I want us to build a bench grinder for home workshops: one coarse wheel, one fine wheel, for sharpening chisels, drills and mower blades and for cleaning up cut steel. The DIY chains would take 50,000 a year if it sells at about 90 euros, which leaves us 40 euros to build it, boxed. It will be bolted to a bench in a garage and live in its own grit.

It has to take the ordinary wheels people can buy anywhere, 200 mm diameter, 20 mm wide, 16 mm bore, marked for 35 m/s, and run from an earthed European socket, 230 V, 50 Hz. It should keep working speed with 6 N of drag on the rim of a new wheel, for 20 minutes at a stretch. Keep it under 13 kg, so that one person can lift it onto the bench, and no more than 450 mm wide.

On safety, follow the usual guarding rules: no more than 90° of each rim open, and no more than 65° of that above the shaft. The work support and the top edge of the opening must both set to 2 mm from a new wheel and still hold that gap when the wheel is worn to 170 mm. People lean on their work, so 100 N on the support must not bend anything. Each wheel needs a clear shield for the eyes that stays where you put it, and owners must be able to change a wheel with ordinary hand tools.

---

**What the wheel and the socket settle**

A 200 mm wheel marked for 35 m/s may turn at 35 / (π × 0.2) × 60 = 3,340 rpm at most. A two-pole induction motor on 50 Hz cannot pass 3,000 rpm, which is 31.4 m/s, and at 2,840 rpm under load the rim runs at 29.7 m/s. So the wheels go straight on the motor shaft. A universal motor is lighter, but unloaded it runs far above 3,340 rpm, so it needs a reduction and a speed limit, and its brushes wear. A four-pole motor halves the rim speed, and with it the work done at the same drag.

Drag of 6 N at 100 mm radius is 0.6 N m. I rate the shaft at 0.7 N m, or 7 N at the rim. That is 0.7 × 297 rad/s = 210 W out, for 350 W drawn.

**A closed motor that stores its heat**

The difference, 140 W, becomes heat. A fan and vents would carry it off but pull grit into the windings, so the motor is totally enclosed. It has some 2.7 kJ/K of metal to warm. If nothing escaped, 20 minutes would raise it by 140 × 1,200 / 2,700 = 62 K. The winding is class F, with a self-holding thermal cut-out, and the motor is rated for 30 minutes.

**Keeping a 0.35 mm gap**

The rotor is 67.3 mm across in a 68 mm stator bore. The stator sits in a steel shell, 135 mm across and 78 long, between two cast end bells with 6203 bearings. An aluminium shell would grow about 0.09 mm more than the core at 60 K, nearly all of the 0.1 mm press fit. The shell's stator seat and both spigot seats are bored in one chucking, and so are each bell's spigot and bearing seat. Four M5 bolts, two from each side, thread into the far bell, so one bell serves both ends. A wave washer at the left takes out end play and leaves room for the shaft to grow.

**Clamping a brittle wheel**

Sleeve, dished flange, card blotter, wheel, blotter, flange and M16 nut stack up against the bearing, and so against the shaft's shoulder. Flanges of 68 mm cover a third of the wheel's diameter and press only near their rims. The left thread is left-handed, so neither nut runs off under load. At 8 N m a nut clamps with about 8 / (0.2 × 0.016) = 2.5 kN. The shaft is C45. A 100 N push on one rim bends it with 32 × 3,850 / (π × 16.5³) = 9 MPa at the bearing, so the wheel bore sets its size, not strength.

**Guards that follow a shrinking wheel**

A wheel of 1.3 kg at 3,000 rpm holds about ½ × 0.0065 × 314² = 320 J, and its pieces fly outward. The thickest sheet, 2.5 mm, therefore goes into a rolled band round the rim, with 1.5 mm sides. A single deep-drawn pot would have one thickness throughout, and would need a bracket for the parts above the opening. The band's upper end folds into that bracket. It is welded to the inner guard, which is screwed to the bell's neck; the cover comes off with three bolts.

A slotted spark deflector hangs on the band's upper end and follows the wheel down to about 165 mm. Its ears carry a 2.5 mm polycarbonate shield, held at any angle by friction.

**100 N on the rest**

The rest is a 2 mm steel angle, and its table lies on the folded top edge of the guard's arm. From that edge to the table's tip is 39.5 mm, so 100 N there gives 3,950 / 20 mm³ = 198 MPa, against 355 MPa yield. The arm's back is flat only from 4.5 mm below its top, and the rest's leg levers against it there. The clamp bolt, 9.5 mm lower still, sees 3,950 / 9.5 = 420 N. Its square neck cannot turn in the slot, so one knob does the clamping. A tilting table would need a second pivot and clamp at each wheel; the 40 euros decide against it.

The arm hands the load on to the guard's band. In 2 mm sheet, I estimate, the band would begin to yield barely above 100 N, too close for a rest people lean on beside a turning wheel. Sheet bent across its thickness carries with the square of it, so at 2.5 mm the band should hold (2.5 / 2)² = 1.56 times as much, about 156 N. It can only grow inward; the cover bolts stand 1 mm clear of it and 3 mm clear of a new wheel.

**Base and wiring**

The base has thirteen bosses and pads, for the motor, feet, bench bolts, switch plate, cord clamp and earth screw. In pressed steel most of those become welded parts, so it is die-cast. Aluminium also keeps the mass down: base and bells come to roughly 1 kg. In sand-cast iron with 4 mm walls they would come to about 4 kg and break the 13 kg limit.

Under each bench hole a post ends 0.5 mm above the bench. The rubber feet give first, then metal lands on the bench and relieves the ledge, though a wooden top will dent under it.

The socket is earthed, so body and stator are earthed at one screw inside the base; double insulation would need a second barrier throughout the motor. A two-pole push-button switch under a dust boot switches both lines. Its no-volt release drops out when the power fails, so the wheels stay still until someone presses start; with a plain rocker they would restart by themselves. It takes a cut-out of 45 × 27 mm. The run capacitor is strapped to the bottom plate.

**Making 50,000 a year**

- Base and bells: die-cast A380, with draft and 2.5 mm walls; the base needs one slide, for the switch window.
- Shell: rolled and seam-welded strip, with all welding done before boring.
- Inner guards and covers: blanked, drawn, trimmed, then pierced, so the holes stay true.
- Rests and deflectors: progressive dies, zinc plated.
- Sleeves: sintered, with ground ends.
- Shields, knobs and switch plate: injection-moulded.
- Bought: wheels, stator and rotor set, bearings, switch, capacitor, cord and fasteners.

Of the guard parts, only the inner guards differ from left to right. Cover, band, deflector, shield and rest each fit both sides.

**Order of assembly**

Press the stator into the shell, and rotor and bearings onto the shaft. Close the motor with its bells and bolt it to the base. Fit switch, cord, clamp and earth tags. Plug on the capacitor, then close the base with plate and feet. Screw on the guards with their bands, stack the wheels, bolt on the covers, and finish with rests, deflectors and shields.

**Check against the brief**

- Wheels: met. The seat is 15.95 mm for the 16 mm bore, and the rim stays below 31.4 m/s.
- 6 N of drag for 20 minutes: to be tested, with a heat run; rated for 7 N and 30 minutes.
- Width: met, 393 mm over the shields against 450 mm.
- Mass: met, about 11.9 kg added up from the pieces, under the 13 kg limit.
- Grit: to be tested, with a long run in grinding dust. The motor is closed, but a 1 mm gap round each sleeve leaves it to the bearings' own seals to keep grit out.
- Opening: met. The covers leave 88° open, where 90° is allowed, and 60.5° of it above the shaft, where 65° is.
- 2 mm gap down to a 170 mm wheel: met. The deflector holds it to about 165 mm, the rest to about 142 mm.
- 100 N on the rest: to be tested. The table has margin and so, by my estimate, has the band. The arm between them is slotted 1.5 mm sheet, and its stress must be worked out before release.
- Shield stays put: to be tested, since friction on polycarbonate may fade; if it does, the hinge needs a stiffer spring washer.
- Wheel change: met, with a screwdriver, hex key and spanners. The deflector must come off before the cover.
- 40 euros: not costed; parts, labour and box have yet to be priced. Shared left and right parts and the fixed tables serve it; the switch with a no-volt release adds to it.

One weak spot I don't accept. The guards have had no burst test: wheels must be burst in them at full speed, and any sheet that lets a piece through made thicker. That test holds up the grinder's release.

Another stays open: a deflector ear can bend if it takes a knock alone, though the hinge bolt shares the load with the other ear. I still have to work out what a knock puts on it, and thicken the 1.2 mm sheet if it yields.

design.py (build123d, millimetres) builds the pieces and their assembly, and ends with product, the parts list, where each made piece names the folder of its shop programs. Its other words: bodies: what moves as one, the first standing still; joins: how the copies of a body hold; joints: a tree, each at 0 in the pose drawn; holds_by: the pair that keeps a setting, or hand, or load; flexible: thin and springy; stops: copies that meet at the end of a range; cables: drawn only; order: each copy with the way it comes from, and how far; show: about six seconds of the product at work; carries: the load of its use; yearly: how many are made in a year; spec: the ratings, loads, sizes and flows of such a product. Part 1 of 2:

FILE: design.py
"""Bench grinder, 350 W, with two 200 mm wheels."""
from math import cos, radians, sin, sqrt, tan

from build123d import *


AXIS_Z = 136
CLEAR_M4, CLEAR_M5 = 4.5, 5.5  # clearance holes

# Base and feet
BASE_W, BASE_D, BASE_Z, BASE_TOP, BASE_WALL, BASE_ROUND = 186, 154, 8, 79, 2.5, 5
FACE_LEAN, SIDE_LEAN, TOWER_LEAN, SIDE_R = 20, 22, 17, 900
LEDGE_Z, LEDGE_ROUND, TOWER_W, TOWER_ROUND = 25, 6, 120, 14
NOTCH_W, NOTCH_H = 76, 4
BENCH_PITCH, BENCH_HOLE = 150, 10  # in use it is bolted to the bench
POST_D, POST_Z, POST_HOLE = 16, 0.5, 18  # a post under each bench hole lands on the bench once the feet give
FOOT_PITCH, FOOT_D, FOOT_H = (146, 118), 25, 11
BUSH_D, BUSH_L, FOOT_SQUEEZE = 6, 4, 0.5  # each foot screw tightens on a steel bush
EARTH_AT, EARTH_Z, TAG_T, TOOTH_T = (69, 31), 19, 0.8, 0.5  # under the earth tags a toothed washer bites into the casting
PLATE_T, PLATE_GAP, PLATE_ROUND = 1, 0.4, 2.5  # the bottom plate follows the inside of the skirt
MOUNT_PITCH, MOUNT_Z, MOUNT_HOLE, STUD_L = 50, 64.5, 10, 16  # two M8 studs welded under the shell
LEAD_X, LEAD_ANGLE, LEAD_HOLE, LEAD_WINDOW = 27, 20, 10, 19
BOSS_DRAFT, CAST_FILLET = 2.5, 0.8  # inside the castings

# Electrics
PANEL_Z, PANEL_SIZE, PANEL_T, PANEL_PITCH = 48, (77, 43), 2.5, 66
SWITCH_CUTOUT, SWITCH_PLAY, SWITCH_DEPTH = (45, 27), 0.3, 28  # room for the coil of the no-volt release
SWITCH_WINDOW, TERMINAL_PITCH, TERMINAL_L = (50, 29), (20, 11), 9
BEZEL, BOOT = (50, 32, 2), (46, 28, 6)
BUTTON, BUTTON_PITCH, BUTTON_FLANGE, BUTTON_TRAVEL = (16, 18, 6), 20, 1.5, 3
CORD_D, CORD_Z, CORD_HOLE, CORD_GUARD_L = 7, 36, 12, 38  # the cord enters through a rubber bend guard
GRIP_Y, GRIP_Z, GRIP_PITCH, GRIP_TAP, GRIP_GAP, JAW = 54, 38, 24, 12, 5.5, (32, 8, 5)  # two jaws squeeze its sheath
CAP_D, CAP_L, CAP_Y = 30, 55, 10
PAD, PAD_GAP = (40, 16, 4), 2.6  # the strap presses the capacitor into a foam pad
STRAP_T, STRAP_W, STRAP_PITCH, STRAP_FOOT, STRAP_PINCH = 0.8, 14, 46, 12, 0.2
PLUG_AT, PLUG_R, PLUG_L = (-25, 240), 18, 50

# Motor: totally enclosed, so its heat leaves through shell, bells and base
SHELL_D, SHELL_L, SHELL_EDGE = 135, 78, 0.3
LABEL_W, LABEL_ARC, LABEL_T = 70, (15, 77), 0.2
STATOR_D, STATOR_BORE, STACK, SLOTS, AIR_GAP, COIL_D, COIL_H = 130, 68, 30, 24, 0.35, 100, 19
SLOT_OPENING = 2  # the coils are drawn into the laminations through a gap between the tooth tips
STATOR_FIT = 0.1  # interference in the H7 bore of the shell
SHELL_BORE, STOP_D, STOP_L = STATOR_D + 0.3, STATOR_D - 2, 3  # the stator passes the seat of the spigot freely and is pressed to a stop
BELL_L, BELL_WALL, DOME_H, DOME_Z, NECK_D, NECK_DRAFT = 71.5, 2.5, 58, -4, 62.5, 1.5
DOME_R = SHELL_D / 2 / sqrt(1 - (DOME_Z / DOME_H) ** 2)  # the dome is an ellipse that runs into the shell
SPIGOT_D, SPIGOT_L, SPIGOT_BORE, SPIGOT_LEAD = SHELL_BORE - 0.02, 3, 125.5, 0.5  # a close fit in the H7 seat, drawn home by the tie bolts
TIE_R, TIE_ANGLE, TIE_SEAT, POCKET_Z, POCKET_R, POCKET_FLARE = 57, 32.5, 5.8, 10.5, 9, 14
POCKET_FLOOR, NECK_PCD, NECK_HOLE, PILOT_D, PILOT_H = 8, 50, 24, 31.7, 1.5  # the pilot centres the guard
BEARING_BORE, BEARING_D, BEARING_W, SEAT_LEAD = 17, 40, 12, 1  # seats for 6203 bearings
SHOULDER_X, WAVE_GAP, SEAT_DEPTH, SEAT_RELIEF = 93, 1.5, 14, 33  # the gap takes a wave washer at the left, a shim at the right
SEAT_Z = SHOULDER_X + BEARING_W + WAVE_GAP - SHELL_L / 2

# Shaft and wheels
WHEEL_D, WHEEL_W, WHEEL_BORE, WHEEL_X = 200, 20, 16, 137.5
SHAFT_END, SHAFT_D, FLAT_AT, UNDERCUT_D, UNDERCUT_W, THREAD_CHAMFER, CENTRE_DEPTH = 169, 22, 7, 16.5, 1.5, 1.2, 3
ROTOR_BORE = 21  # the rotor goes on from the right, up to a shoulder, on a seat that is ground with the journals
ROTOR_SEAT, ROTOR_PASS, ROTOR_RELIEF, SHOULDER_EDGE = ROTOR_BORE + 0.04, ROTOR_BORE - 0.1, ROTOR_BORE - 0.5, 0.2
JOURNAL_D, SLEEVE_SEAT, WHEEL_SEAT = BEARING_BORE + 0.01, BEARING_BORE - 0.1, WHEEL_BORE - 0.05
THREAD_D, THREAD_PITCH, THREAD_X, RELIEF_W, RELIEF_D = 16, 2, 149.5, 4, 13  # M16 x 2, left-hand on the left
BLOTTER_D, BLOTTER_BORE, BLOTTER_T = 70, WHEEL_BORE + 0.1, 0.5
FLANGE_D, FLANGE_T, FLANGE_DISH, FLANGE_HUB, FLANGE_SLOPE, FLANGE_PLAY = 68, 3.5, 2.5, 32, 20, 0.15  # for 8 N m on the nut
SLEEVE_BORE, SLEEVE_D = BEARING_BORE + 0.2, 22
CLAMP = WHEEL_W / 2 + BLOTTER_T + FLANGE_DISH + FLANGE_T
JOURNAL_END = SHOULDER_X + BEARING_W
SLEEVE_L = WHEEL_X - CLAMP - JOURNAL_END
STEP_X, FLAT_X = WHEEL_X - CLAMP - 1, WHEEL_X - CLAMP - 0.5

# Guards; angles run from the front upward
GUARD_X, GUARD_W, GUARD_R, RIM_H, RIM_ROUND = 117, 43.5, 116, 8.5, 4.5
GUARD_T, COVER_T, BAND_T, GUARD_HOLE = 1.5, 1.5, 2.5, PILOT_D + 0.3  # thickest at the band, which a burst wheel strikes and which helps to carry the rest
MOUTH_TILT, MOUTH_ANGLE, MOUTH_EDGE = 16.5, 44, 52
CONE_R, CONE_H = (33, 46), GUARD_X - SHELL_L / 2 - BELL_L
HUB_R, HUB_H = (19, 42), 12.5
BOLT_R, BOLT_ANGLES = 105.5, (60, 180, 300)  # from the middle of the opening
ARM_TOP, ARM_H, ARM_END, ARM_ROOT, LIP_START = -19, 28, 131, 30, 70
ARM_SLOT, ARM_SLOT_W, ARM_SLOT_ROUND = (82, 125), 7, 1  # the slot's front end
BAND_W, BAND_R = GUARD_W - GUARD_T - COVER_T, GUARD_R - RIM_ROUND - BAND_T
BAND_START, BAND_TAIL, BAND_LIP, BAND_TAB, BAND_BEND = -15, 5.5, 5.5, 121, 0.8 * BAND_T
BAND_SWEEP, BAND_LIP_ANGLE = 271.5, 75  # the lip lies below the path of the rest bolt's head and above the arm's lower rim
COLLAR_H = 1.5  # the tab that carries the deflector has a drawn collar, tapped M5
GUARD_MID = GUARD_X + GUARD_T + BAND_W / 2

# Deflectors and shields; the deflector lies parallel to the radius through the top guard bolt
DEFLECTOR_ANGLE, DEFLECTOR_OFFSET, DEFLECTOR_FOOT, DEFLECTOR_SCREW = MOUTH_TILT + BOLT_ANGLES[0], 36, 91, 114
DEFLECTOR_W, DEFLECTOR_H, DEFLECTOR_SIDE, DEFLECTOR_T = 45, 53, 21, 1.2
DEFLECTOR_NOTCH, DEFLECTOR_SLOT, DEFLECTOR_SLOT_W, SIDE_CUT = (29, 4, 2), (13, 45), 6, 8
HINGE, EAR_R, EAR_GAP, JOGGLE_Y, JOGGLE_ANGLE = (72.5, -9.5), 6, 35.5, 56, 35
SHIELD_T, SHIELD_TILT = 2.5, 28
SHIELD_NECK, SHIELD_SHOULDER, SHIELD_HEM = (EAR_GAP / 2 - 0.5, 12), (44, 24), (60, 90)
BEAD_W, BEAD_H, BEAD_INSET = 2, 1, 1.5
KNUCKLE_D, KNUCKLE_BORE, KNUCKLE_GAP, KNUCKLE_COLLAR, RIB_PITCH = 9, 4.25, 6, (11, 3), 24

# Tool rests
REST_W, REST_D, REST_H, REST_T, REST_ROUND, REST_X = 50, 30, 28, 2, 3, 115
CLAMP_Z, SQUARE = ARM_TOP - ARM_H / 2, 6.4  # square neck of an ISO 8678 M6 carriage bolt
KNOB_D, KNOB_L, STAR_D, STAR_T, LOBES, LOBE_D = 15, 14, 22, 4.5, 6, 7
INSERT_D, INSERT_L, KNOB_WASHER = 9, 11, (6.1, 14.2, 1.3)

UP = (Align.CENTER, Align.CENTER, Align.MIN)
DOWN = (Align.CENTER, Align.CENTER, Align.MAX)


def tan_deg(angle):
    return tan(radians(angle))


def polar(radius, angle):
    return radius * cos(radians(angle)), radius * sin(radians(angle))


def bent(start, heading, path, thickness):
    """Section of bent sheet. Its middle line runs through flats (a length) and bends (angle, inside radius)."""
    with BuildSketch() as section:
        with BuildLine():
            point, way = Vector(start), Vector(polar(1, heading))
            for leg in path:
                edge = JernArc(point, way, leg[1] + thickness / 2, leg[0]) if isinstance(leg, tuple) else Line(point, point + way * leg)
                point, way = edge @ 1, edge % 1
        trace(line_width=thickness)
    return section.sketch


def turned(points):
    """A solid of revolution about Z, from (radius, z) corners."""
    with BuildPart() as solid:
        with BuildSketch(Plane.XZ):
            Polygon(*points, align=None)
        revolve(axis=Axis.Z)
    return solid.part


def boss(d, height, draft=BOSS_DRAFT):
    """A cast boss that stands on its small end."""
    return Solid.make_cone(d / 2, d / 2 + height * tan_deg(draft), height)


def sloped_face(z, side):
    """The base's front (-1) or rear (1) face at height z."""
    y, up = polar(1, FACE_LEAN)
    return Plane((0, side * (BASE_D / 2 - (z - BASE_Z) * tan_deg(FACE_LEAN)), z), x_dir=(-side, 0, 0), z_dir=(0, side * y, up))


PANEL, REAR = sloped_face(PANEL_Z, -1), sloped_face(CORD_Z, 1)
FEET = [(x * FOOT_PITCH[0] / 2, y * FOOT_PITCH[1] / 2) for x in (-1, 1) for y in (-1, 1)]
BENCH_HOLES = [(x * BENCH_PITCH / 2, 0) for x in (-1, 1)]
GRIP_SCREWS = [(x * GRIP_PITCH / 2, GRIP_Y) for x in (-1, 1)]
STRAP_SCREWS = [(0, CAP_Y + y * STRAP_PITCH / 2) for y in (-1, 1)]
PLATE_TOP = FOOT_H + PLATE_T
TIES = [polar(TIE_R, a) for a in (TIE_ANGLE, 180 + TIE_ANGLE, -TIE_ANGLE, 180 - TIE_ANGLE)]  # two heads, then two threads
NECK_SCREWS = [polar(NECK_PCD / 2, a) for a in (0, 120, 240)]
GUARD_BOLTS = [polar(BOLT_R, MOUTH_TILT + a) for a in BOLT_ANGLES]


def base_body(inset):
    """The base's outside, or with an inset its hollow."""
    rise = BASE_TOP - BASE_Z
    half_d = BASE_D / 2 - inset / cos(radians(FACE_LEAN))
    tower = TOWER_W / 2 - inset * tan_deg(45 - TOWER_LEAN / 2)
    side = SIDE_R - inset / cos(radians(SIDE_LEAN))
    ledge, top = LEDGE_Z - inset, BASE_TOP - inset
    with BuildPart() as body:
        with BuildSketch(Plane.XZ) as front:
            Polygon((0, BASE_Z), (BASE_W, BASE_Z), (BASE_W, ledge), (tower, ledge), (tower - (top - ledge) * tan_deg(TOWER_LEAN), top), (0, top), align=None)
            mirror(about=Plane.YZ)
            fillet(front.vertices().group_by(Axis.Y)[-1], TOWER_ROUND - inset)
            fillet([v for v in front.vertices() if abs(abs(v.X) - tower) < 0.01], 3 + inset)
        extrude(amount=BASE_D, both=True)
        with BuildSketch(Plane.YZ):
            with Locations((0, BASE_Z)):
                Trapezoid(2 * half_d, rise + 1, 90 - FACE_LEAN, align=(Align.CENTER, Align.MIN))
        extrude(amount=BASE_W, both=True, mode=Mode.INTERSECT)
        for way in (1, -1):
            with Locations(Location((way * (BASE_W / 2 - SIDE_R), 0, BASE_Z), (0, 0, 90))):
                Cone(side, side - (rise + 1) * tan_deg(SIDE_LEAN), rise + 1, align=UP, mode=Mode.INTERSECT)
        fillet([e for e in body.edges().filter_by(GeomType.CIRCLE) if e.radius > BASE_W and e.center().Z > BASE_Z + 1], LEDGE_ROUND - inset)
        ends = [f for f in body.faces() if abs(f.normal_at().Y) > 0.9]
        fillet([e for f in ends for e in f.edges() if e.center().Z > BASE_Z + 0.1], BASE_ROUND - inset)
        with Locations((0, 0, AXIS_Z)):
            Cylinder(SHELL_D / 2 + inset, BASE_W, rotation=(0, 90, 0), mode=Mode.SUBTRACT)
        fillet(body.edges(Select.NEW), CAST_FILLET)
    return body.part


def base_openings():
    """What the die's core forms through the walls: skirt notches, bench holes and the window for the leads."""
    with BuildPart() as openings:
        with BuildSketch(Plane.XZ):
            with Locations((0, BASE_Z)):
                Trapezoid(NOTCH_W + 2, NOTCH_H, 75, align=(Align.CENTER, Align.MIN))
        extrude(amount=BASE_D / 2 + 2, both=True)
        Box(BASE_W, BASE_D - 20, BASE_TOP, mode=Mode.SUBTRACT)
        with Locations(*[(x, y, POST_Z) for x, y in BENCH_HOLES]):
            Cone(BENCH_HOLE / 2 + 0.8, BENCH_HOLE / 2, LEDGE_Z - POST_Z, align=UP)
        with Locations((LEAD_X, polar(SHELL_D / 2 + 1, LEAD_ANGLE)[1], MOUNT_Z)):
            Cone(LEAD_WINDOW / 2 + 0.5, LEAD_WINDOW / 2 - 0.5, BASE_TOP - MOUNT_Z, align=UP)
    return openings.part


def switch_window(length):
    """What the die's slide forms through the front wall."""
    with BuildPart() as window:
        with BuildSketch(Plane.XZ.offset(-PANEL.origin.Y - 10)):
            with Locations((0, PANEL_Z - 0.5)):
                RectangleRounded(*SWITCH_WINDOW, 2)
        extrude(amount=length, taper=-3)
        split(bisect_by=PANEL.offset(-BASE_WALL - 1))
    return window.part


def base_casting():
    with BuildPart() as hollow:
        add(base_body(BASE_WALL))
        under_ledge = LEDGE_Z - BASE_WALL / 2
        for places, d, z in ((FEET, 8.5, PLATE_TOP), (BENCH_HOLES, POST_D, POST_Z), ([EARTH_AT], 9, EARTH_Z)):
            with Locations(*[(x, y, z) for x, y in places]):
                add(boss(d, under_ledge - z), mode=Mode.SUBTRACT)
            fillet(hollow.edges(Select.NEW).filter_by_position(Axis.Z, PLATE_TOP, LEDGE_Z), CAST_FILLET)
        with Locations(*[(x, y, GRIP_Z) for x, y in GRIP_SCREWS]):  # bosses for the cord clamp, each webbed to the rear wall
            add(boss(8, BASE_TOP - GRIP_Z, 1.5), mode=Mode.SUBTRACT)
        with BuildSketch(Plane.XY.offset(GRIP_Z)):
            with Locations(*GRIP_SCREWS):
                Rectangle(BASE_WALL, BASE_D / 2 - GRIP_Y, align=(Align.CENTER, Align.MIN))
        extrude(amount=BASE_TOP - GRIP_Z, taper=-BOSS_DRAFT, mode=Mode.SUBTRACT)
        for way in (1, -1):
            with Locations((way * MOUNT_PITCH / 2, 0, MOUNT_Z)):
                add(boss(18, 3, 10), mode=Mode.SUBTRACT)
            with Locations((way * PANEL_PITCH / 2, PANEL.origin.Y + 2.5, PANEL_Z - 6)):  # pads behind the switch plate's screws
                add(boss(9, 20), mode=Mode.SUBTRACT)
    with BuildPart() as casting:
        add(base_body(0))
        add(hollow.part, mode=Mode.SUBTRACT)
        with Locations(*[(x, y, POST_Z) for x, y in BENCH_HOLES]):
            add(boss(POST_D, BASE_Z - POST_Z))
        add(base_openings(), mode=Mode.SUBTRACT)
        add(switch_window(20), mode=Mode.SUBTRACT)
    return casting.part


def make_base():
    with BuildPart() as base:
        add(base_casting())
        with Locations(*[(x, y, LEDGE_Z) for x, y in (*FEET, EARTH_AT)]):
            Hole(4 / 2, LEDGE_Z)
        with Locations(Pos(Z=MOUNT_Z)), GridLocations(MOUNT_PITCH, 0, 2, 1):
            Hole(MOUNT_HOLE / 2, 10)
        with Locations(PANEL), GridLocations(PANEL_PITCH, 0, 2, 1):
            Hole(5 / 2, 12)
        with Locations(REAR):
            Hole(CORD_HOLE / 2, 5)
        with Locations(*[(x, y, GRIP_Z) for x, y in GRIP_SCREWS]):
            add(turned([(0, 0), (4 / 2, 0), (4 / 2, GRIP_TAP), (3.3 / 2, GRIP_TAP), (3.3 / 2, GRIP_TAP + 2), (0, GRIP_TAP + 3)]), mode=Mode.SUBTRACT)
    return base.part


def plate_plan():
    """The inside of the skirt at the top of the bottom plate, less the gap."""
    front, side = (BASE_WALL / cos(radians(lean)) + (PLATE_TOP - BASE_Z) * tan_deg(lean) + PLATE_GAP for lean in (FACE_LEAN, SIDE_LEAN))
    with BuildSketch() as plan:
        Rectangle(BASE_W, BASE_D - 2 * front)
        for way in (1, -1):
            with Locations(Location((way * (BASE_W / 2 - SIDE_R), 0), 90)):
                Circle(SIDE_R - side, mode=Mode.INTERSECT)
        fillet(plan.vertices(), PLATE_ROUND)
    return plan.sketch


def make_bottom_plate():
    with BuildPart() as plate:
        with BuildSketch():
            add(plate_plan())
            with Locations(*FEET):
                Circle(CLEAR_M4 / 2, mode=Mode.SUBTRACT)
            with Locations(*BENCH_HOLES):
                Circle(POST_HOLE / 2, mode=Mode.SUBTRACT)
            with Locations(*STRAP_SCREWS):
                Circle(CLEAR_M4 / 2, mode=Mode.SUBTRACT)
        extrude(amount=PLATE_T)
    return plate.part


def make_foot():
    with BuildPart() as foot:
        Cone(FOOT_D / 2 - 0.5, FOOT_D / 2, FOOT_H, align=UP)
        fillet(foot.edges().sort_by(Axis.Z)[0], 2.5)
        Cone(5.5, 5, FOOT_H - BUSH_L - FOOT_SQUEEZE, align=UP, mode=Mode.SUBTRACT)
        Hole(BUSH_D / 2)
    return foot.part


STRAP_GAP, STRAP_R = CAP_D - 2 * STRAP_PINCH, CAP_D / 2 - 1
STRAP_LEG = PAD_GAP + CAP_D - STRAP_R - 2 * STRAP_T
STRAP_PATH = [STRAP_FOOT, (90, STRAP_T), STRAP_LEG, (-90, STRAP_R), STRAP_GAP - 2 * STRAP_R, (-90, STRAP_R), STRAP_LEG, (90, STRAP_T), STRAP_FOOT]


def make_strap():
    with BuildPart() as strap:
        with BuildSketch(Plane.YZ):
            add(bent((-STRAP_GAP / 2 - 2 * STRAP_T - STRAP_FOOT, STRAP_T / 2), 0, STRAP_PATH, STRAP_T))
        extrude(amount=STRAP_W / 2, both=True)
        with GridLocations(0, STRAP_PITCH, 1, 2):
            Hole(CLEAR_M4 / 2, 2)
    return strap.part


def make_switch_plate():
    with BuildPart() as plate:
        with BuildSketch():
            SlotOverall(*PANEL_SIZE)
            Rectangle(*SWITCH_CUTOUT, mode=Mode.SUBTRACT)
            with GridLocations(PANEL_PITCH, 0, 2, 1):
                Circle(CLEAR_M5 / 2, mode=Mode.SUBTRACT)
        extrude(amount=PANEL_T)
        fillet(plate.faces().sort_by(Axis.Z)[-1].outer_wire().edges(), 1)
    return plate.part


SHELL_PROFILE = [  # (radius, x) along the bore: left spigot seat, stator seat, stop, right spigot seat
    (SHELL_BORE / 2, -SHELL_L / 2), (SHELL_BORE / 2, -STACK / 2 - 1), (STATOR_D / 2, -STACK / 2), (STATOR_D / 2, STACK / 2), (STOP_D / 2, STACK / 2),
    (STOP_D / 2, STACK / 2 + STOP_L), (SHELL_BORE / 2, STACK / 2 + STOP_L), (SHELL_BORE / 2, SHELL_L / 2)]


def make_shell():
    with BuildPart() as shell:
        Cylinder(SHELL_D / 2, SHELL_L, rotation=(0, 90, 0))
        add(Rot(Y=90) * turned([(0, -SHELL_L / 2), *SHELL_PROFILE, (0, SHELL_L / 2)]), mode=Mode.SUBTRACT)
        ends = shell.edges().filter_by(GeomType.CIRCLE).group_by(Axis.X)
        chamfer(ends[0] + ends[-1], SHELL_EDGE)
        with Locations(Rot(X=LEAD_ANGLE) * Pos(LEAD_X, 0, -SHELL_D / 2)):
            Hole(LEAD_HOLE / 2, 10)
    return shell.part


def pockets(grow, floor):
    """The four bolt pockets of an end bell; grown, they are the humps inside it."""
    radius, reach = POCKET_R + grow, 25
    with BuildPart() as pocket:
        with BuildSketch(Plane.XY.offset(floor)):
            with BuildLine():
                x, y = polar(radius, 90 + POCKET_FLARE)
                far = y + reach * tan_deg(POCKET_FLARE)
                ThreePointArc((x, y), (-radius, 0), (x, -y))
                Polyline((x, -y), (x + reach, -far), (x + reach, far), (x, y))
            make_face()
        extrude(amount=DOME_H + DOME_Z - POCKET_Z, taper=-2)
        fillet(pocket.edges().group_by(Axis.Z)[0], 1)
    return [Pos(x, y) * Rot(Z=Vector(1, 0).get_signed_angle(Vector(x, y), Vector(0, 0, 1))) * pocket.part for x, y in TIES]


def dome(inset):
    """The dome and neck of an end bell, or with an inset their hollow."""
    neck, top = NECK_D / 2 - inset, BELL_L - inset
    with BuildPart() as solid:
        with BuildSketch(Plane.XZ) as section:
            with Locations((0, DOME_Z)):
                Ellipse(DOME_R - inset, DOME_H - inset)
            Polygon((0, 0), (neck + top * tan_deg(NECK_DRAFT), 0), (neck, top), (0, top), align=None)
            Rectangle(SHELL_D, BELL_L, align=Align.MIN, mode=Mode.INTERSECT)
            fillet([v for v in section.vertices() if v.X > 1 and v.Y > BELL_L / 2], 1.2)
        revolve(axis=Axis.Z)
    return solid.part

def bell_casting():
    """The end bell before its holes are drilled."""
    mouth, seat_start = SPIGOT_BORE / 2, SEAT_Z - SEAT_DEPTH
    with BuildPart() as hollow:
        add(dome(BELL_WALL))
        Cone(mouth, mouth - BELL_L * tan_deg(3), BELL_L, align=UP, mode=Mode.INTERSECT)
        add(pockets(BELL_WALL, POCKET_Z - POCKET_FLOOR), mode=Mode.SUBTRACT)
        fillet(hollow.edges(Select.NEW), CAST_FILLET)
        with BuildSketch(Plane.XY.offset(seat_start)) as hub:  # the bearing's boss, with a spoke for each guard screw
            Circle(BEARING_D / 2 + 3)
            with PolarLocations(NECK_PCD / 2, len(NECK_SCREWS)):
                Rectangle(16, 9.5)
            fillet([v for v in hub.vertices() if v.X ** 2 + v.Y ** 2 < (NECK_PCD / 2) ** 2], 2)
        extrude(amount=SEAT_DEPTH + 3, taper=-2, mode=Mode.SUBTRACT)
        Cone(mouth + 0.2, mouth, SPIGOT_L, align=DOWN)
    with BuildPart() as bell:
        add(dome(0))
        Cylinder(SPIGOT_D / 2, SPIGOT_L, align=DOWN)
        chamfer(bell.edges().sort_by(Axis.Z)[0], SPIGOT_LEAD)
        with Locations((0, 0, BELL_L)):
            Cylinder(PILOT_D / 2, PILOT_H, align=UP)
        add(pockets(0, POCKET_Z), mode=Mode.SUBTRACT)
        fillet(bell.edges(Select.NEW), CAST_FILLET)
        add(hollow.part, mode=Mode.SUBTRACT)
        with Locations(*[(x, y, TIE_SEAT) for x, y in TIES[:2]]):  # the bolt heads are sunk
            add(boss(11, POCKET_Z - TIE_SEAT), mode=Mode.SUBTRACT)
        add(turned([(0, seat_start), (BEARING_D / 2 + SEAT_LEAD, seat_start), (BEARING_D / 2, seat_start + SEAT_LEAD), (BEARING_D / 2, SEAT_Z),
                    (SEAT_RELIEF / 2, SEAT_Z), (SEAT_RELIEF / 2 - 1, SEAT_Z + 1), (0, SEAT_Z + 1)]), mode=Mode.SUBTRACT)
    return bell.part


def make_end_bell():
    with BuildPart() as bell:
        add(bell_casting())
        with Locations(Pos(Z=POCKET_Z)):
            with Locations(*TIES[:2]):
                Hole(CLEAR_M5 / 2, POCKET_Z)
            with Locations(*TIES[2:]):
                Hole(5 / 2, POCKET_Z)
        with Locations(Pos(Z=BELL_L)):
            Hole(NECK_HOLE / 2, 5)
            with Locations(*NECK_SCREWS):
                Hole(5 / 2, SEAT_DEPTH + 6)
    return bell.part


SHAFT_MIDDLE = [  # (radius, x), from the left bearing's shoulder to the right one's
    (SHAFT_D / 2 - SHOULDER_EDGE, -SHOULDER_X), (SHAFT_D / 2, SHOULDER_EDGE - SHOULDER_X), (SHAFT_D / 2, -STACK / 2),
    (ROTOR_RELIEF / 2, -STACK / 2), (ROTOR_RELIEF / 2, UNDERCUT_W - STACK / 2), (ROTOR_SEAT / 2, UNDERCUT_W - STACK / 2), (ROTOR_SEAT / 2, STACK / 2),
    (ROTOR_PASS / 2, STACK / 2 + 1), (ROTOR_PASS / 2, SHOULDER_X - SHOULDER_EDGE), (ROTOR_PASS / 2 - SHOULDER_EDGE, SHOULDER_X)]
SHAFT_PROFILE = [  # (radius, distance from the middle), from a shoulder to its end
    (UNDERCUT_D / 2, SHOULDER_X), (UNDERCUT_D / 2, SHOULDER_X + UNDERCUT_W),
    (JOURNAL_D / 2, SHOULDER_X + UNDERCUT_W), (JOURNAL_D / 2, JOURNAL_END), (SLEEVE_SEAT / 2, JOURNAL_END + 1), (SLEEVE_SEAT / 2, STEP_X - 1), (WHEEL_SEAT / 2, STEP_X),
    (WHEEL_SEAT / 2, THREAD_X - RELIEF_W), (RELIEF_D / 2, THREAD_X - RELIEF_W), (RELIEF_D / 2, THREAD_X), (THREAD_D / 2, THREAD_X),
    (THREAD_D / 2, SHAFT_END - THREAD_CHAMFER), (THREAD_D / 2 - THREAD_CHAMFER, SHAFT_END)]


def make_shaft():
    with BuildPart() as shaft:
        add(turned([(0, -SHAFT_END), *[(r, -z) for r, z in SHAFT_PROFILE[::-1]], *SHAFT_MIDDLE, *SHAFT_PROFILE, (0, SHAFT_END)]))
        with Locations(Plane.XY.offset(SHAFT_END), Plane.YX.offset(SHAFT_END)):  # centre holes
            Cone(0, CENTRE_DEPTH * tan_deg(30), CENTRE_DEPTH, align=DOWN, mode=Mode.SUBTRACT)
        with BuildSketch(Plane.XZ):  # flats that drive the flanges
            with Locations((FLAT_AT, FLAT_X)):
                Rectangle(THREAD_D, SHAFT_END, align=Align.MIN)
            mirror(about=Plane.XZ)
        extrude(amount=THREAD_D, both=True, mode=Mode.SUBTRACT)
    return shaft.part


def make_sleeve():
    return ring(SLEEVE_BORE, SLEEVE_D, SLEEVE_L)


FLANGE_ARC = polar(2.5 * FLANGE_T, FLANGE_SLOPE)
FLANGE_CONE = (FLANGE_DISH - 2 * (2.5 * FLANGE_T - FLANGE_ARC[0])) / sin(radians(FLANGE_SLOPE))
FLANGE_LAND = (FLANGE_D - FLANGE_HUB) / 2 - 2 * FLANGE_ARC[1] - polar(FLANGE_CONE, FLANGE_SLOPE)[0]


def flange_dish(margin=0):
    path = [FLANGE_HUB / 2, (-FLANGE_SLOPE, 2 * FLANGE_T), FLANGE_CONE, (FLANGE_SLOPE, 2 * FLANGE_T), FLANGE_LAND + margin]
    with BuildPart() as dish:
        with BuildSketch(Plane.XZ):
            add(bent((0, FLANGE_DISH + FLANGE_T / 2), 0, path, FLANGE_T))
        revolve(axis=Axis.Z)
    return dish.part


def make_flange():
    with BuildPart() as flange:
        add(flange_dish())
        with BuildSketch():
            Circle(WHEEL_BORE / 2 + FLANGE_PLAY)
            split(bisect_by=Plane.YZ.offset(FLAT_AT + FLANGE_PLAY), keep=Keep.BOTTOM)
        extrude(amount=FLANGE_DISH + FLANGE_T, mode=Mode.SUBTRACT)
    return flange.part


def ring(bore, d, thickness):
    with BuildPart() as part:
        Cylinder(d / 2, thickness, align=UP)
        Hole(bore / 2)
    return part.part


def make_blotter():
    return ring(BLOTTER_BORE, BLOTTER_D, BLOTTER_T)


def tray(plan, radii, depth):
    """The outside of a drawn guard side: a rim round its plan and a cone at its middle."""
    with BuildPart() as form:
        extrude(plan, amount=RIM_H + 3)
        fillet(form.edges().group_by(Axis.Z)[0], RIM_ROUND)
        Cone(*radii, depth, align=DOWN)
        fillet([e for e in form.edges().filter_by(GeomType.CIRCLE) if e.is_closed and e.radius < MOUTH_EDGE], 5)
    return form.part


def drawn(form, thickness):
    with BuildPart() as sheet:
        add(form)
        offset(amount=-thickness, openings=sheet.faces().sort_by(Axis.Z)[-1])
    return sheet.part


def mouth():
    """The opening of a guard, toward +X."""
    with BuildSketch() as opening:
        near, far = MOUTH_EDGE * tan_deg(MOUTH_ANGLE), 2 * GUARD_R * tan_deg(MOUTH_ANGLE)
        Polygon((MOUTH_EDGE, -near), (2 * GUARD_R, -far), (2 * GUARD_R, far), (MOUTH_EDGE, near), align=None)
        fillet(opening.vertices().group_by(Axis.X)[0], 10)
    return opening.sketch


def guard_plan():
    with BuildSketch() as gap:  # the rim along the opening is trimmed off after drawing
        add(Rot(Z=MOUTH_TILT) * Pos(X=7) * mouth())
        split(bisect_by=Plane.XZ.offset(-ARM_TOP), keep=Keep.BOTTOM)
    with BuildSketch() as plan:
        Circle(GUARD_R)
        add(gap.sketch, mode=Mode.SUBTRACT)
        with Locations((0, ARM_TOP)):
            Rectangle(ARM_END + 8, ARM_H, align=(Align.MIN, Align.MAX))
        root, *corners = [v for v in plan.vertices().sort_by_distance((0, -GUARD_R)) if v.X > 0 and Vector(v).length > GUARD_R - 1]
        fillet(corners, 6)
        fillet(plan.vertices().sort_by_distance(root.center())[0], ARM_ROOT)
        fillet(plan.vertices().sort_by_distance((MOUTH_EDGE, ARM_TOP))[0], 3)
    return plan.sketch


def guard_form():
    return tray(guard_plan(), CONE_R, CONE_H)


def guard_outline():
    with BuildSketch() as opening:
        add(mouth(), rotation=MOUTH_TILT)
        with Locations((0, ARM_TOP - 5)):
            Rectangle(3 * GUARD_R, 2 * GUARD_R, align=(Align.MIN, Align.MAX), mode=Mode.SUBTRACT)
        with Locations((LIP_START, ARM_TOP + 1)):
            Rectangle(ARM_END - LIP_START, ARM_H, align=(Align.MIN, Align.MAX), mode=Mode.SUBTRACT)
    with BuildSketch() as outline:
        with Locations((ARM_END, 0)):
            Rectangle(3 * GUARD_R, 3 * GUARD_R, align=(Align.MAX, Align.CENTER))
        add(opening.sketch, mode=Mode.SUBTRACT)
    return outline.sketch


def make_left_guard():
    with BuildPart() as guard:
        add(drawn(guard_form(), GUARD_T))
        with BuildSketch(Plane.XY.offset(RIM_H)):
            add(guard_outline())
            Circle(GUARD_HOLE / 2, mode=Mode.SUBTRACT)
            with Locations(*GUARD_BOLTS, *NECK_SCREWS):
                Circle(CLEAR_M5 / 2, mode=Mode.SUBTRACT)
            with Locations((sum(ARM_SLOT) / 2, CLAMP_Z)):
                RectangleRounded(ARM_SLOT[1] - ARM_SLOT[0], ARM_SLOT_W, ARM_SLOT_ROUND, mode=Mode.SUBTRACT)
        extrude(amount=-RIM_H - CONE_H, mode=Mode.INTERSECT)
    return guard.part


def make_right_guard():
    return mirror(make_left_guard(), Plane.XZ)


def cover_form():
    with BuildSketch() as plan:
        Circle(GUARD_R)
    return tray(plan.sketch, HUB_R, HUB_H)


def make_cover():
    with BuildPart() as cover:
        add(drawn(cover_form(), COVER_T))
        with BuildSketch(Plane.XY.offset(RIM_H)):
            Circle(GUARD_R + 1)
            add(mouth(), mode=Mode.SUBTRACT)
            with Locations(*[polar(BOLT_R, a) for a in BOLT_ANGLES]):
                Circle(CLEAR_M5 / 2, mode=Mode.SUBTRACT)
        extrude(amount=-RIM_H - HUB_H, mode=Mode.INTERSECT)
    return cover.part


# The band's X runs along the deflector. From the tip of the tab: bend, flat, roll, flat, and a lip turned outward.
BAND_ROLL_X, BAND_ROLL_Y = polar(BAND_R + BAND_T / 2, BAND_START)
TAB_Y = BAND_T / 2 - DEFLECTOR_OFFSET
BAND_LEAD = (BAND_ROLL_Y - TAB_Y) / cos(radians(BAND_START))
TAB_SETBACK = (BAND_BEND + BAND_T / 2) * tan_deg((90 - BAND_START) / 2)
TAB_L = BAND_TAB - BAND_ROLL_X - BAND_LEAD * sin(radians(BAND_START)) - TAB_SETBACK
BAND_PATH = [TAB_L, (BAND_START - 90, BAND_BEND), BAND_LEAD - TAB_SETBACK, (BAND_SWEEP, BAND_R), BAND_TAIL, (-BAND_LIP_ANGLE, BAND_BEND), BAND_LIP]


def make_band():
    with BuildPart() as band:
        with BuildSketch():
            add(bent((BAND_TAB, TAB_Y), 180, BAND_PATH, BAND_T))
        extrude(amount=BAND_W / 2, both=True)
        with Locations(Plane((DEFLECTOR_SCREW, -DEFLECTOR_OFFSET, 0), z_dir=(0, 1, 0))):
            Cylinder((5 + BAND_T) / 2, BAND_T + COLLAR_H, align=UP)
            Hole(5 / 2, BAND_T + COLLAR_H)
    return band.part


JOGGLE_ARC = polar(1.5 * DEFLECTOR_T, JOGGLE_ANGLE)
JOGGLE_L = ((DEFLECTOR_W - EAR_GAP) / 2 - 2 * (1.5 * DEFLECTOR_T - JOGGLE_ARC[0])) / sin(radians(JOGGLE_ANGLE))
EAR_PATH = [JOGGLE_Y, (JOGGLE_ANGLE, DEFLECTOR_T), JOGGLE_L, (-JOGGLE_ANGLE, DEFLECTOR_T), 20]


def deflector_side():
    """Outline of a side flange and its ear: along the deflector, and depth behind the web."""
    y, z = HINGE
    with BuildSketch() as side:
        Polygon((0, -DEFLECTOR_T), (0, -4), (SIDE_CUT, -DEFLECTOR_SIDE), (DEFLECTOR_H, -DEFLECTOR_SIDE), (y, z - EAR_R),
                (y, z + EAR_R), (DEFLECTOR_H, z + EAR_R), (DEFLECTOR_H, -DEFLECTOR_T), align=None)
        with Locations(HINGE):
            Circle(EAR_R)
            Circle(CLEAR_M4 / 2, mode=Mode.SUBTRACT)
    return side.sketch


def make_deflector():
    t, half = DEFLECTOR_T, DEFLECTOR_W / 2
    with BuildPart() as deflector:
        with BuildSketch():
            add(bent((half + t / 2, 0), 90, EAR_PATH, t))
        extrude(amount=-DEFLECTOR_SIDE)
        with BuildSketch(Plane.YZ):
            add(deflector_side())
        extrude(amount=DEFLECTOR_W, mode=Mode.INTERSECT)
        with BuildSketch(Plane.XZ):
            add(bent((0, t / 2), 0, [half - t, (-90, t)], t))
        extrude(amount=-DEFLECTOR_H)
        mirror(about=Plane.YZ)
        with BuildSketch():
            RectangleRounded(DEFLECTOR_NOTCH[0], 2 * DEFLECTOR_NOTCH[1], DEFLECTOR_NOTCH[2])
            with Locations((0, sum(DEFLECTOR_SLOT) / 2)):
                SlotOverall(DEFLECTOR_SLOT[1] - DEFLECTOR_SLOT[0], DEFLECTOR_SLOT_W, rotation=90)
        extrude(amount=t, mode=Mode.SUBTRACT)
    return deflector.part


def knuckle_bores(length):
    return [Rot(Y=turn) * Pos(Z=KNUCKLE_GAP / 2) * boss(KNUCKLE_BORE, length, 0.6) for turn in (90, -90)]


def make_shield():
    with BuildPart() as shield:
        with BuildSketch() as pane:
            Polygon((0, 0), *[(x, -y) for x, y in ((0, SHIELD_HEM[1]), SHIELD_HEM, SHIELD_SHOULDER, SHIELD_NECK)], (SHIELD_NECK[0], 0), align=None)
            mirror(about=Plane.YZ)
            corners = pane.vertices().group_by(Axis.Y)
            fillet(corners[0], 8)
            fillet(corners[1] + corners[2], 2)
            Rectangle(KNUCKLE_GAP, KNUCKLE_COLLAR[0] + 2, mode=Mode.SUBTRACT)
        extrude(amount=SHIELD_T / 2, both=True)
        start, end, collar = KNUCKLE_GAP / 2, EAR_GAP / 2, EAR_GAP / 2 - KNUCKLE_COLLAR[1]
        knuckle = turned([(0, start), (KNUCKLE_D / 2, start), (KNUCKLE_D / 2, collar - 1), (KNUCKLE_COLLAR[0] / 2, collar), (KNUCKLE_COLLAR[0] / 2, end), (0, end)])
        add([Rot(Y=90) * knuckle, Rot(Y=-90) * knuckle])
        with BuildSketch():  # ribs from the knuckles to the pane
            with Locations((0, -7)), GridLocations(RIB_PITCH, 0, 2, 1):
                SlotOverall(11, 3.5, rotation=90)
        extrude(amount=3, taper=8)
        with BuildSketch(Plane.XY.offset(SHIELD_T / 2)):  # beads along the shoulders
            neck, corner = (Vector(x, -y - BEAD_INSET) for x, y in (SHIELD_NECK, SHIELD_SHOULDER))
            with Locations(-(corner - neck).normalized() * BEAD_W):
                SlotCenterPoint((neck + corner) / 2, corner, BEAD_W)
            mirror(about=Plane.YZ)
        extrude(amount=BEAD_H, taper=15)
        add(knuckle_bores(end - start), mode=Mode.SUBTRACT)
    return shield.part


REST_PATH = [REST_W - 2 * REST_T, (-90, REST_T), REST_H - 2 * REST_T]


def make_rest():
    with BuildPart() as rest:
        with BuildSketch(Plane.XZ):
            add(bent((REST_T - REST_W, REST_T / 2), 0, REST_PATH, REST_T))
        extrude(amount=REST_D / 2, both=True)
        fillet(rest.edges().filter_by(Axis.Z).group_by(Axis.X)[0] + rest.edges().filter_by(Axis.X).group_by(Axis.Z)[0], REST_ROUND)
        with Locations((0, 0, CLAMP_Z - ARM_TOP)):
            Box(3 * REST_T, ARM_SLOT_W, ARM_SLOT_W, mode=Mode.SUBTRACT)
    return rest.part


def make_insert():
    with BuildPart() as insert:
        Cylinder(INSERT_D / 2, INSERT_L, align=UP)
        Cylinder(6 / 2, INSERT_L - 1.5, align=UP, mode=Mode.SUBTRACT)
        with Locations((0, 0, INSERT_L / 2)):
            add(ring(INSERT_D - 1.2, INSERT_D, 1.5), mode=Mode.SUBTRACT)
    return insert.part


def knob_body():
    with BuildPart() as knob:
        with BuildSketch(Plane.XY.offset(KNOB_L - STAR_T)) as star:
            Circle(STAR_D / 2 - 2)
            with PolarLocations((STAR_D - LOBE_D) / 2, LOBES):
                Circle(LOBE_D / 2)
            fillet([v for v in star.vertices() if abs(Vector(v).length - STAR_D / 2 + 2) < 0.01], 1.5)
        extrude(amount=STAR_T, taper=1.5)
        Cone(KNOB_D / 2, KNOB_D / 2 + 0.25, KNOB_L - STAR_T, align=UP)
    return knob.part


def make_knob():
    with BuildPart() as knob:
        add(knob_body())
        Cylinder(6 / 2, INSERT_L, align=UP, mode=Mode.SUBTRACT)
        add(make_insert(), mode=Mode.SUBTRACT)
    return knob.part


# Bought parts
def make_screw(d, length):
    """ISO 7045 pan head with a cross recess."""
    head, height = {4: (8, 3.1), 5: (9.5, 3.7)}[d]
    with BuildPart() as screw:
        Cylinder(head / 2, height, align=UP)
        fillet(screw.edges().sort_by(Axis.Z)[-1], 0.6 * height)
        Cylinder(d / 2, length, align=DOWN)
        with BuildSketch(Plane.XY.offset(height)):
            Rectangle(d, d / 5)
            Rectangle(d / 5, d)
        extrude(amount=-height / 2, mode=Mode.SUBTRACT)
    return screw.part


def make_cover_bolt():
    """ISO 7380 button head, M5 x 55."""
    with BuildPart() as bolt:
        with BuildSketch(Plane.XZ):
            with BuildLine():
                Polyline((2, 2.75), (0, 2.75), (0, -55), (2.5, -55), (2.5, 0), (4.75, 0), (4.75, 0.4))
                RadiusArc((4.75, 0.4), (2, 2.75), -5.25)
            make_face()
        revolve(axis=Axis.Z)
        with BuildSketch(Plane.XY.offset(2.75)):
            RegularPolygon(3 / 2, 6, major_radius=False)
        extrude(amount=-2, mode=Mode.SUBTRACT)
    return bolt.part


def hexagon(flats, height):
    with BuildPart() as head:
        with BuildSketch():
            RegularPolygon(flats / 2, 6, major_radius=False)
        extrude(amount=height)
        edge = flats / 12
        add(turned([(0, 0), (flats / 2, 0), (0.6 * flats, edge), (0.6 * flats, height - edge), (flats / 2, height), (0, height)]), mode=Mode.INTERSECT)
    return head.part


def make_nut(d, flats, height):
    with BuildPart() as nut:
        add(hexagon(flats, height))
        Hole(d / 2)
    return nut.part


def make_lock_nut(d, flats, height, overall):
    """ISO 10511, with a nylon ring."""
    with BuildPart() as nut:
        add(hexagon(flats, height))
        Cylinder(0.45 * flats, overall, align=UP)
        Hole(d / 2)
    return nut.part


def make_stud():
    """As it sits once welded to the shell."""
    with BuildPart() as stud:
        Cylinder(8 / 2, STUD_L, align=DOWN)
        Cylinder(9 / 2, 2)
        with Locations((0, 0, SHELL_D / 2)):
            Cylinder(SHELL_D / 2, SHELL_L, rotation=(0, 90, 0), mode=Mode.SUBTRACT)
    return stud.part


def make_carriage_bolt():
    with BuildPart() as bolt:
        Cylinder(14.2 / 2, 3.6, align=UP)
        fillet(bolt.edges().sort_by(Axis.Z)[-1], 2.8)
        Box(SQUARE, SQUARE, 3, align=DOWN)
        Cylinder(6 / 2, 12, align=DOWN)
    return bolt.part


def make_wave_washer():
    thickness, height = 0.4, WAVE_GAP + 0.2  # three waves, 3.5 high when free; drawn only a little higher than their gap
    waves = [Edge.make_spline([Vector(*polar(r, a), (height - thickness) * (1 + cos(radians(3 * a))) / 2) for a in range(0, 360, 15)], periodic=True) for r in (17, 19.7)]
    return Solid.extrude(Face.make_surface_from_curves(*waves), (0, 0, thickness))


def stator_slots():
    with BuildSketch() as slots:
        with PolarLocations(STATOR_BORE / 2 + 8, SLOTS):
            SlotOverall(13, 5)
    return slots.sketch


def make_stator_core():
    with BuildPart() as core:
        with BuildSketch():
            Circle((STATOR_D + STATOR_FIT) / 2)
            Circle(STATOR_BORE / 2, mode=Mode.SUBTRACT)
            add(stator_slots(), mode=Mode.SUBTRACT)
            with PolarLocations(STATOR_BORE / 2, SLOTS):
                Rectangle(6, SLOT_OPENING, mode=Mode.SUBTRACT)
            with Locations(*TIES):
                Circle(6.5 / 2, mode=Mode.SUBTRACT)
        extrude(amount=STACK / 2, both=True)
        chamfer([e for e in core.edges().filter_by(GeomType.CIRCLE) if e.radius > TIE_R], 0.4)
    return core.part


def make_stator_winding():
    with BuildPart() as winding:
        with Locations((0, 0, STACK / 2 + 1)):
            add(ring(STATOR_BORE + 2, COIL_D, COIL_H))
        fillet(winding.edges().group_by(Axis.Z)[-1], 6)
        mirror(about=Plane.XY)
        extrude(stator_slots(), amount=STACK / 2 + 1, both=True)
    return winding.part


def make_rotor():
    r, end = STATOR_BORE / 2 - AIR_GAP, STACK / 2
    half = [(ROTOR_BORE / 2, end), (r - 12, end), (r - 11, end + 7), (r - 2, end + 7), (r - 1, end), (r, end)]
    return turned([*half, *[(x, -z) for x, z in half[::-1]]])


def make_label():
    with BuildPart() as label:
        with BuildSketch():
            add(bent(polar((SHELL_D + LABEL_T) / 2, LABEL_ARC[0]), 90 + LABEL_ARC[0], [(LABEL_ARC[1] - LABEL_ARC[0], SHELL_D / 2)], LABEL_T))
        extrude(amount=LABEL_W / 2, both=True)
    return label.part

def make_grommet():
    r, wall = LEAD_HOLE / 2, (SHELL_D - SHELL_BORE) / 2 + 0.3
    return turned([(3.5, -1.5), (r + 1.5, -1.5), (r + 1.5, 0), (r, 0), (r, wall), (r + 1, wall), (r, wall + 2), (3.5, wall + 2)])


def make_switch_body():
    width, height = (size - SWITCH_PLAY for size in SWITCH_CUTOUT)
    with BuildPart() as body:
        Box(*BEZEL, align=UP)
        Box(width, height, SWITCH_DEPTH, align=DOWN)
        with BuildSketch(Plane.XZ):  # latches behind the panel
            Polygon((0, -PANEL_T - 5), (width / 2, -PANEL_T - 5), (width / 2 + 0.8, -PANEL_T), (0, -PANEL_T), align=None)
            mirror(about=Plane.YZ)
        extrude(amount=4, both=True)
        with Locations((0, 0, -SWITCH_DEPTH)), GridLocations(*TERMINAL_PITCH, 2, 2):
            Box(0.8, 6.3, TERMINAL_L, align=DOWN)
        with GridLocations(BUTTON_PITCH, 0, 2, 1):  # the bezel keeps each button in by its flange
            Box(BUTTON[0] + 0.2, BUTTON[1] + 0.2, BEZEL[2], align=UP, mode=Mode.SUBTRACT)
            Box(BUTTON[0] + 3, BUTTON[1] + 3, BUTTON_FLANGE + BUTTON_TRAVEL, align=DOWN, mode=Mode.SUBTRACT)
    return body.part


def make_button():
    with BuildPart() as button:
        Box(*BUTTON, align=UP)
        Box(BUTTON[0] + 2, BUTTON[1] + 2, BUTTON_FLANGE, align=DOWN)
    return button.part


def make_boot():
    with BuildPart() as boot:
        Box(*BOOT, align=UP)
        fillet(boot.edges().filter_by_position(Axis.Z, 1, BOOT[2]), 2)
        offset(amount=-0.6, openings=boot.faces().sort_by(Axis.Z)[0])
    return boot.part


def make_capacitor():
    with BuildPart() as capacitor:
        Cylinder(CAP_D / 2, CAP_L)
        fillet(capacitor.edges().filter_by(GeomType.CIRCLE), 1.5)
        with Locations((0, 0, CAP_L / 2)), GridLocations(0, 12, 1, 2):
            Box(6.3, 0.8, 8, align=UP)
    return capacitor.part


def make_cord_guard():
    r = CORD_HOLE / 2
    return turned([(CORD_D / 2, -BASE_WALL - 2), (r, -BASE_WALL - 2), (r + 1.5, -BASE_WALL), (r, -BASE_WALL), (r, 0), (r + 2.5, 0), (r + 2.5, 3), (r, 3),
                   (CORD_D / 2 + 1, CORD_GUARD_L), (CORD_D / 2, CORD_GUARD_L)])


def make_cord_jaw():
    """Half of the cord clamp; the two halves meet on z = 0."""
    with BuildPart() as jaw:
        Box(*JAW, align=UP)
        fillet(jaw.edges().filter_by(Axis.Z), 3)
        with BuildSketch(Plane.XZ):
            SlotOverall(CORD_D + 1, GRIP_GAP)
        extrude(amount=JAW[1], both=True, mode=Mode.SUBTRACT)
        with GridLocations(GRIP_PITCH, 0, 2, 1):
            Hole(CLEAR_M4 / 2)
    return jaw.part


def make_earth_tag():
    with BuildPart() as tag:
        with BuildSketch():
            Circle(4)
            Rectangle(4, 12, align=(Align.CENTER, Align.MAX))
            Circle(4.3 / 2, mode=Mode.SUBTRACT)
        extrude(amount=TAG_T)
        with Locations((0, -10, 1.8)):
            Cylinder(1.8, 6, rotation=(90, 0, 0))
    return tag.part


def make_earth_contact():
    """The strip across a CEE 7/4 plug that ends in its two side contacts."""
    with BuildPart() as contact:
        Box(4, 2 * PLUG_R - 2, 16, align=DOWN)
        with Locations((0, 0, -0.8)):
            Box(4, 2 * PLUG_R - 3.6, 16, align=DOWN, mode=Mode.SUBTRACT)
    return contact.part


def make_plug():
    with BuildPart() as plug:
        add(turned([(0, -PLUG_L), (5, -PLUG_L), (7, -32), (PLUG_R, -20), (PLUG_R, 0), (0, 0)]))
        with GridLocations(19, 0, 2, 1):  # pins of a CEE 7/4 plug
            Cylinder(4.8 / 2, 19, align=UP)
        with GridLocations(0, 2 * PLUG_R, 1, 2):
            Box(4, 2, 16, align=DOWN, mode=Mode.SUBTRACT)
        add(make_earth_contact(), mode=Mode.SUBTRACT)
    return plug.part


def on_axis(side, x):
    """On the shaft's axis at the left (-1) or right (1): X to the front, Z outward."""
    return Plane((side * x, 0, AXIS_Z), x_dir=(0, -1, 0), z_dir=(side, 0, 0)).location


def on_deflector(side, along=0, offset=0):
    return Pos(side * GUARD_MID, 0, AXIS_Z) * Rot(X=180 - DEFLECTOR_ANGLE) * Pos(0, DEFLECTOR_FOOT + along, DEFLECTOR_OFFSET + offset)


def on_clamp(side, x):
    """On the axis of a rest's bolt, with Z toward the motor."""
    return Plane((side * x, -REST_X, AXIS_Z + CLAMP_Z), x_dir=(0, -1, 0), z_dir=(-side, 0, 0)).location


SIDES, FLIP = (-1, 1), Rot(X=180)
SWITCH = PANEL.offset(PANEL_T).location
CAPACITOR = Pos(0, CAP_Y, PLATE_TOP + PAD_GAP + CAP_D / 2) * Rot(Y=90)
GRIP = Pos(0, GRIP_Y, GRIP_Z - JAW[2])
TAGS = [Pos(*EARTH_AT, EARTH_Z - TOOTH_T - k * TAG_T) * Rot(Z=turn) * Rot(Y=180) for k, turn in enumerate((-90, 0))]  # of the cord, then of the stator
PLUG = Pos(*PLUG_AT, PLUG_R) * Rot(X=-90)
GROMMET = Pos(Z=AXIS_Z) * Rot(X=LEAD_ANGLE) * Pos(LEAD_X, 0, -SHELL_D / 2)

if __name__ == "__main__":
    bell, flange, blotter, sleeve, cover, band = make_end_bell(), make_flange(), make_blotter(), make_sleeve(), make_cover(), make_band()
    deflector, shield, rest, knob, insert, foot = make_deflector(), make_shield(), make_rest(), make_knob(), make_insert(), make_foot()
    wheel, washer4, washer5 = ring(WHEEL_BORE, WHEEL_D, WHEEL_W), ring(4.3, 9, 0.8), ring(5.1, 10.2, 1)
    faces = [on_axis(s, WHEEL_X) * turn * Pos(Z=WHEEL_W / 2) for s in SIDES for turn in (FLIP, Rot())]
    bolts = [on_axis(s, GUARD_X) * Pos(x, -s * y) for s in SIDES for x, y in GUARD_BOLTS]
    necks = [on_axis(s, GUARD_X - CONE_H + GUARD_T) * Pos(xy) for s in SIDES for xy in NECK_SCREWS]
    ties = [on_axis(s, SHELL_L / 2 + TIE_SEAT) * Pos(xy) for s in SIDES for xy in TIES[:2]]
    hinges = [on_deflector(s, *HINGE) * Rot(Y=90 * s) for s in SIDES]
    mounts = [Pos(s * MOUNT_PITCH / 2, 0, MOUNT_Z) * FLIP for s in SIDES]
    soles = [Pos(x, y, FOOT_H - BUSH_L) * FLIP for x, y in FEET]
    ears, knob_x = EAR_GAP / 2 + DEFLECTOR_T, GUARD_X - REST_T - KNOB_WASHER[2]
    assembly = Compound(children=[
        Pos() * make_base(),  # Base-1
        Pos(Z=FOOT_H) * make_bottom_plate(),  # Bottom plate-1
        *[Pos(xy) * foot for xy in FEET],  # Foot
        *[at * FLIP * ring(4.3, BUSH_D, BUSH_L) for at in soles],  # Foot bush
        *[at * washer4 for at in soles],  # Foot washer
        *[at * Pos(Z=0.8) * make_screw(4, 20) for at in soles],  # Foot screw
        PANEL.location * make_switch_plate(),  # Switch plate-1
        *[SWITCH * Pos(X=s * PANEL_PITCH / 2) * make_screw(5, 10) for s in SIDES],  # Panel screw
        SWITCH * make_switch_body(),  # Switch body-1
        SWITCH * Pos(X=-BUTTON_PITCH / 2) * make_button(),  # Start button-1
        SWITCH * Pos(X=BUTTON_PITCH / 2) * make_button(),  # Stop button-1
        SWITCH * Pos(Z=BEZEL[2]) * make_boot(),  # Switch boot-1
        Pos(0, CAP_Y, PLATE_TOP) * Box(*PAD, align=UP),  # Capacitor pad-1
        CAPACITOR * make_capacitor(),  # Capacitor-1
        Pos(0, CAP_Y, PLATE_TOP) * make_strap(),  # Capacitor strap-1
        *[Pos(x, y, PLATE_TOP + STRAP_T) * make_screw(4, 8) for x, y in STRAP_SCREWS],  # Strap screw
        *[Pos(x, y, FOOT_H) * FLIP * make_lock_nut(4, 7, 3.2, 5) for x, y in STRAP_SCREWS],  # Strap nut
        REAR.location * make_cord_guard(),  # Cord guard-1
        *[GRIP * turn * make_cord_jaw() for turn in (Rot(), FLIP)],  # Cord clamp
        *[Pos(x, y, GRIP_Z - 2 * JAW[2]) * FLIP * make_screw(4, 20) for x, y in GRIP_SCREWS],  # Clamp screw
        PLUG * make_plug(),  # Plug-1
        PLUG * make_earth_contact(),  # Plug earth contact-1
        *[at * make_earth_tag() for at in TAGS],  # Earth tag
        Pos(*EARTH_AT, EARTH_Z) * FLIP * ring(4.3, 8, TOOTH_T),  # Earth lock washer-1
        TAGS[1] * Pos(Z=TAG_T) * make_screw(4, 8),  # Earth screw-1
        Pos(Z=AXIS_Z) * make_shell(),  # Motor shell-1
        on_axis(-1, 0) * make_label(),  # Label-1
        GROMMET * make_grommet(),  # Grommet-1
        *[Pos(s * MOUNT_PITCH / 2, 0, AXIS_Z - SHELL_D / 2) * make_stud() for s in SIDES],  # Mount stud
        *[at * ring(8.4, 16, 1.6) for at in mounts],  # Mount washer
        *[at * Pos(Z=1.6) * make_lock_nut(8, 13, 6.8, 9.2) for at in mounts],  # Mount nut
        on_axis(1, 0) * make_stator_core(),  # Stator core-1
        on_axis(1, 0) * make_stator_winding(),  # Stator winding-1
        on_axis(1, 0) * make_rotor(),  # Rotor-1
        on_axis(1, 0) * make_shaft(),  # Shaft-1
        *[on_axis(s, SHOULDER_X) * ring(BEARING_BORE, 24.4, BEARING_W) for s in SIDES],  # Bearing inner ring
        *[on_axis(s, SHOULDER_X) * ring(24.8, BEARING_D, BEARING_W) for s in SIDES],  # Bearing outer ring
        on_axis(-1, SHELL_L / 2 + SEAT_Z) * FLIP * make_wave_washer(),  # Wave washer-1
        on_axis(1, JOURNAL_END) * ring(28, BEARING_D - 0.2, WAVE_GAP),  # Shim-1
        *[on_axis(s, SHELL_L / 2) * bell for s in SIDES],  # End bell
        *[at * washer5 for at in ties],  # Tie washer
        *[at * Pos(Z=1) * make_screw(5, 100) for at in ties],  # Tie bolt
        on_axis(-1, GUARD_X) * make_left_guard(),  # Left guard-1
        on_axis(1, GUARD_X) * make_right_guard(),  # Right guard-1
        *[at * washer5 for at in necks],  # Guard washer
        *[at * Pos(Z=1) * make_screw(5, 12) for at in necks],  # Guard screw
        *[on_axis(s, JOURNAL_END) * sleeve for s in SIDES],  # Sleeve
        *[at * Pos(Z=BLOTTER_T) * flange for at in faces],  # Flange
        *[at * blotter for at in faces],  # Blotter
        on_axis(-1, WHEEL_X - WHEEL_W / 2) * wheel,  # Coarse wheel-1
